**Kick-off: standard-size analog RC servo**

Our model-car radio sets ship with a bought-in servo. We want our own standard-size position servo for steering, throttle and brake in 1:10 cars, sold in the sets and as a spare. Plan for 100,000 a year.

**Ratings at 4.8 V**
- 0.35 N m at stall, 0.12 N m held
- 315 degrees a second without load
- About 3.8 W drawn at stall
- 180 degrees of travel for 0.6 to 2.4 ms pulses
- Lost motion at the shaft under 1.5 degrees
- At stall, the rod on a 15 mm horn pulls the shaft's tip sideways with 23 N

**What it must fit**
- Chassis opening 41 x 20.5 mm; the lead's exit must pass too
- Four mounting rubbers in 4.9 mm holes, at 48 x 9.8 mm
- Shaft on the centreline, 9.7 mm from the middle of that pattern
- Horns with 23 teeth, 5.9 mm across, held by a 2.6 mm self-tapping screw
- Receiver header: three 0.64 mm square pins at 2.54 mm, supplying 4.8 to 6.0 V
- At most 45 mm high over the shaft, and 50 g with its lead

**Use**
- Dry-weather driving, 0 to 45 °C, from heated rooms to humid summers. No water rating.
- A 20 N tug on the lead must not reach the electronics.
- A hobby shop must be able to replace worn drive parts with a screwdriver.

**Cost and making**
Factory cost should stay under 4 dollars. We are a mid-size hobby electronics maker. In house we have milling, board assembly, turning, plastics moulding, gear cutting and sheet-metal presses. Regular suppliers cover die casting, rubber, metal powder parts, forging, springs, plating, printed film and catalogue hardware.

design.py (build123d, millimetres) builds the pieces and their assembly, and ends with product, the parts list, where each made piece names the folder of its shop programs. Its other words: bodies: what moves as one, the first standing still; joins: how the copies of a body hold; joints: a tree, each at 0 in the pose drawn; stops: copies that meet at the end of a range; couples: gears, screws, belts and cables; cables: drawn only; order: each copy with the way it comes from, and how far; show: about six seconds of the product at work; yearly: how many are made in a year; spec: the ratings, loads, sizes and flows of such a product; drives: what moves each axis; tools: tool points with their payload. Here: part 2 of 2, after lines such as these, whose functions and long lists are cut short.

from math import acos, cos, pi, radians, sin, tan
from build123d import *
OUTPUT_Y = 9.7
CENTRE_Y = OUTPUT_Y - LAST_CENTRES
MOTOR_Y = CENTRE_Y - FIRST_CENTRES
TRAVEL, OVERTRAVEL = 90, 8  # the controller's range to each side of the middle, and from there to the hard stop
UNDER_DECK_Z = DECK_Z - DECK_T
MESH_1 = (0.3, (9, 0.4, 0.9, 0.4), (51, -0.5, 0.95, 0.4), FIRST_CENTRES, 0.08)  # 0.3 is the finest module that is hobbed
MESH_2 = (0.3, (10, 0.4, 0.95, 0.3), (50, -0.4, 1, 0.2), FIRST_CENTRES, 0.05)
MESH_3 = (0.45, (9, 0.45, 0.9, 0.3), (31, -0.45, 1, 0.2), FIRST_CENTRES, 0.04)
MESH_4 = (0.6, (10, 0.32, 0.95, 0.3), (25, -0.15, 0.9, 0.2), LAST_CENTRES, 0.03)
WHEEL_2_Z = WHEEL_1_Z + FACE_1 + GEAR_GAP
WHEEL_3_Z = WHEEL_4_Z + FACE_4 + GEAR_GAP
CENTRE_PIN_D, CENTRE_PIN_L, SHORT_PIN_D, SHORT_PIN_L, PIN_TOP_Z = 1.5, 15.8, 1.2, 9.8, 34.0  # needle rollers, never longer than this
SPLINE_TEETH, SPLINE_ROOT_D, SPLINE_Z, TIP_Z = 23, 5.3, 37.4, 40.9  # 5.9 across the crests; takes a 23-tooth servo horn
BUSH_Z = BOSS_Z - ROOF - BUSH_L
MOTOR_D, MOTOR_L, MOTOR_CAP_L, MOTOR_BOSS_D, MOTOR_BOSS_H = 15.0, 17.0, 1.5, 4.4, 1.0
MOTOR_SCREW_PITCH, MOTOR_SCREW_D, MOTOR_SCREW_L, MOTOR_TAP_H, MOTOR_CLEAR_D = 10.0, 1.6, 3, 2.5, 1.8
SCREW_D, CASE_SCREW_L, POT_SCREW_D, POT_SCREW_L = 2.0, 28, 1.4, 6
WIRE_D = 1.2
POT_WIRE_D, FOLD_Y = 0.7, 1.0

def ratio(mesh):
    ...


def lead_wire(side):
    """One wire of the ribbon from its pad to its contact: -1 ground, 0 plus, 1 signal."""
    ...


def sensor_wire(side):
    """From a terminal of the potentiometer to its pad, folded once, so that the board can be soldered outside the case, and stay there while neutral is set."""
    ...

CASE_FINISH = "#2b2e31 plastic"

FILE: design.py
MOTOR = f"brushed DC can motor {MOTOR_D:g} x {MOTOR_L:g}, three poles, 4.8 V, 13200 rpm, 2.2 mN m and 0.8 A at stall, knurled 1.5 mm shaft"
POTENTIOMETER = "servo potentiometer 5k linear, 10 mm square, 220 degrees, two slotted ears, flatted 3 mm shaft"
PLUG = "servo lead plug, JR type, 3 crimp sockets at 2.54 mm, 3 A"
NEEDLE = "needle roller, diameter 0/-0.002, length h13"
ABOVE, BELOW = [0, 0, 1], [0, 0, -1]

product = {
    "name": "Standard-size analog RC servo",
    "yearly": 100000,
    "pieces": {
        "Top cover": {"folder": "top_cover", "material": "PBT-GF30", "finish": CASE_FINISH},
        "Middle case": {"folder": "middle_case", "material": "PBT-GF30", "finish": CASE_FINISH},
        "Bottom cover": {"folder": "bottom_cover", "material": "PBT-GF30", "finish": CASE_FINISH},
        "Label": {"folder": "label", "material": "PET", "finish": "#e3bf1c plastic"},
        "Output gear": {"folder": "output_gear", "material": "PA6-GF30", "finish": "#b4b3ac plastic"},
        "Third gear": {"folder": "third_gear", "material": "PA6-GF30", "finish": "#e8e4d4 plastic"},
        "Second gear": {"folder": "second_gear", "material": "acetal (POM)", "finish": "white plastic"},
        "First gear": {"folder": "first_gear", "material": "PA6", "finish": "#e8e4d4 plastic"},
        "Motor pinion": {"folder": "motor_pinion", "material": "brass C360", "finish": "brass"},
        "Output bushing": {"folder": "output_bushing", "material": "sintered bronze", "finish": "bronze"},
        "Board": {"folder": "board", "material": "FR4", "finish": "green plastic"},
        "Grommet": {"folder": "grommet", "material": "rubber NBR", "finish": "black rubber"},
        "Centre pin": {"bought": f"hardened and ground pin {CENTRE_PIN_D}x{CENTRE_PIN_L}, {NEEDLE}", "material": "bearing steel 100Cr6", "finish": "steel"},
        "Short pin": {"bought": f"hardened and ground pin {SHORT_PIN_D}x{SHORT_PIN_L}, {NEEDLE}", "material": "bearing steel 100Cr6", "finish": "steel"},
        "Motor": {"bought": MOTOR, "material": "steel", "finish": "zinc steel", "grams": 12, "threads": [
            {"male": False, "d": MOTOR_SCREW_D, "pitch": 0.35, "from": [x, 0, 0], "to": [x, 0, -MOTOR_TAP_H]} for x in (MOTOR_SCREW_PITCH / 2, -MOTOR_SCREW_PITCH / 2)]},
        "Motor rotor": {"bought": MOTOR, "material": "steel", "finish": "steel", "grams": 4.8},
        "Motor screw": {"bought": f"ISO7045 M{MOTOR_SCREW_D}x{MOTOR_SCREW_L}"},  # set with thread lock, which has no join here
        "Potentiometer": {"bought": POTENTIOMETER, "material": "PBT-GF30", "finish": "black plastic", "grams": 1.2},
        "Potentiometer shaft": {"bought": POTENTIOMETER, "material": "acetal (POM)", "finish": "black plastic", "grams": 0.2},
        "Potentiometer screw": {"bought": f"TAPPING {POT_SCREW_D:g}x{POT_SCREW_L}"},
        "Case screw": {"bought": f"TAPPING {SCREW_D:g}x{CASE_SCREW_L}"},
        "Plug housing": {"bought": PLUG, "material": "PA6", "finish": "#1d1f24 plastic", "grams": 0.3},
        "Plug contact": {"bought": PLUG, "material": "phosphor bronze", "finish": "brass", "grams": 0.1},
    },
    "bodies": {
        "case": ["Middle case-1"],
        "output": ["Output gear-1", "Potentiometer shaft-1"],
        "third gear": ["Third gear-1"],
        "second gear": ["Second gear-1"],
        "first gear": ["First gear-1"],
        "rotor": ["Motor rotor-1", "Motor pinion-1"],
    },
    "joins": [
        ["Output bushing-1", "Top cover-1", "press"],  # knurled, and trapped over the output gear's shoulder
        ["Output gear-1", "Potentiometer shaft-1", "press"],  # a hand's push over the slot's crush ribs
        ["Centre pin-1", "Middle case-1", "press"],  # down to the socket's floor, and trapped by the cover
        ["Short pin-1", "Middle case-1", "press"],
        ["Motor pinion-1", "Motor rotor-1", "press"],
        ["Board-1", "Motor-1", "solder"],
        ["Label-1", "Top cover-1", "glue"],
    ],
    "joints": [
        {"name": "output", "type": "hinge", "on": "case", "moves": "output", "at": [0, OUTPUT_Y, BUSH_Z], "axis": ABOVE, "range": [-TRAVEL, TRAVEL]},
        {"name": "third gear", "type": "hinge", "on": "case", "moves": "third gear", "at": [0, CENTRE_Y, WHEEL_3_Z], "axis": ABOVE},
        {"name": "second gear", "type": "hinge", "on": "case", "moves": "second gear", "at": [0, MOTOR_Y, WHEEL_3_Z], "axis": ABOVE},
        {"name": "first gear", "type": "hinge", "on": "case", "moves": "first gear", "at": [0, CENTRE_Y, WHEEL_2_Z], "axis": ABOVE},
        {"name": "rotor", "type": "hinge", "on": "case", "moves": "rotor", "at": [0, MOTOR_Y, UNDER_DECK_Z], "axis": ABOVE},
    ],
    "stops": [{"joint": "output", "at": end, "between": ["Output gear-1", "Top cover-1"]} for end in (-TRAVEL - OVERTRAVEL, TRAVEL + OVERTRAVEL)],
    "couples": [
        {"follows": "third gear", "drive": "output", "ratio": -ratio(MESH_4), "between": ["Third gear-1", "Output gear-1"]},
        {"follows": "second gear", "drive": "third gear", "ratio": -ratio(MESH_3), "between": ["Second gear-1", "Third gear-1"]},
        {"follows": "first gear", "drive": "second gear", "ratio": -ratio(MESH_2), "between": ["First gear-1", "Second gear-1"]},
        {"follows": "rotor", "drive": "first gear", "ratio": -ratio(MESH_1), "between": ["Motor pinion-1", "First gear-1"]},
    ],
    # 244:1 at 0.9 a mesh turns the motor's 2.2 mN m at stall into 0.35 N m, of which a third can be held, and its 13200 rpm into
    # 325 degrees a second. At a 6 V stall (0.44 N m on one tooth, root notch included) the teeth bear 80 MPa at most in filled
    # nylon and 61 in acetal. Backlash and bearing plays add up to about 1 degree at the output.
    # Teeth, pins and journals carry silicone grease, which is no piece here
    "drives": [{"joint": "output", "by": ["Motor-1", "Motor rotor-1"], "rated": 0.12, "peak": 0.35, "speed": 315}],
    "tools": [{"on": "Output gear-1", "at": [0, OUTPUT_Y, TIP_Z], "payload_kg": 0.8}],  # the rated torque on a 15 mm horn; none is fitted, so the load stands on the shaft
    # Supply: 4.8 to 6 V from the receiver by the red and brown wires to J1; 5 mA at rest, 0.8 A at stall (1 A at 6 V).
    # Reference: 2.5 V, 0.4 mA from the controller U1, for the potentiometer and the pulse stretcher.
    # Command: pulses at 50 Hz by the orange wire to U1; 1 to 2 ms gives 50 degrees each way, 0.6 to 2.4 ms the whole range.
    # The drive stops when the pulses stop; there is no holding brake, fuse or stop button.
    # Motor: its tabs are soldered in M1 and driven by the bridge Q1 to Q4 (4 A MOSFETs, 0.7 mm tracks); it coasts between pulses.
    # Potentiometer: three wires to RV1, the wiper to U1's position input.
    # A drop of cyanoacrylate bonds the lead in the grommet, whose inner flange takes a pull to the case; cables have no join here
    "cables": [
        *({"d": WIRE_D, "finish": f"{colour} plastic", "through": lead_wire(side)} for side, colour in ((-1, "#33231c"), (0, "#a3262e"), (1, "#c8862b"))),
        *({"d": POT_WIRE_D, "finish": f"{colour} plastic", "through": sensor_wire(side)} for side, colour in ((-1, "green"), (0, "yellow"), (1, "red"))),
    ],
    "order": [
        {"put": ["Middle case-1"]},
        {"put": ["Centre pin-1", "Short pin-1"], "from": ABOVE, "travel": 15},  # pressed while the empty case stands on an anvil
        {"group": "motor", "steps": [{"put": ["Motor-1", "Motor rotor-1"]}, {"put": ["Motor pinion-1"], "from": ABOVE, "travel": 5}]},
        {"put": ["@motor"], "from": BELOW, "travel": 30},
        {"put": ["Motor screw-1", "Motor screw-2"], "from": ABOVE, "travel": 15},
        # On the bench the lead's bare end is threaded through the grommet, and the lead and the potentiometer are wired to the board.
        # With its shaft held at mid-travel and a 1.5 ms pulse on the lead, the potentiometer is turned until the bridge is quiet, and screwed down.
        {"group": "sensor", "steps": [{"put": ["Potentiometer-1", "Potentiometer shaft-1"]}]},
        {"put": ["@sensor"], "from": BELOW, "travel": 35},
        {"put": ["Potentiometer screw-1", "Potentiometer screw-2"], "from": BELOW, "travel": 25},
        {"put": ["Board-1", "Grommet-1"], "from": BELOW, "travel": 10},
        {"put": ["Plug housing-1", "Plug contact-1", "Plug contact-2", "Plug contact-3"], "from": BELOW, "travel": 10},  # comes crimped on the lead
        {"put": ["First gear-1"], "from": ABOVE, "travel": 15},
        {"put": ["Second gear-1"], "from": ABOVE, "travel": 15},
        {"put": ["Output gear-1"], "from": ABOVE, "travel": 15},
        {"put": ["Third gear-1"], "from": ABOVE, "travel": 20},
        {"group": "cover", "steps": [{"put": ["Top cover-1"]}, {"put": ["Output bushing-1"], "from": BELOW, "travel": 15}]},
        {"put": ["@cover"], "from": ABOVE, "travel": 20},
        {"put": ["Bottom cover-1"], "from": BELOW, "travel": 10},
        {"put": [f"Case screw-{k}" for k in (1, 4, 2, 3)], "from": BELOW, "travel": 35},
        {"put": ["Label-1"], "from": ABOVE, "travel": 10},
    ],
    "show": [
        {"move": {"output": 45}, "seconds": 0.8},
        {"move": {"output": -45}, "seconds": 1.2},
        {"move": {"output": TRAVEL}, "seconds": 1.4},
        {"move": {"output": -TRAVEL}, "seconds": 1.6},
        {"move": {"output": 0}, "seconds": 1},
    ],
    "spec": {
        "grams": 41,
        "volts": 4.8,
        "watts": 3.8,
        "loads": [
            {"joint": "output", "newton_metres": 0.35},
            {"on": "Output gear-1", "newtons": 23, "way": [1, 0, 0], "at": [0, OUTPUT_Y, TIP_Z]},  # the link rod on a 15 mm horn at stall
        ],
    },
}
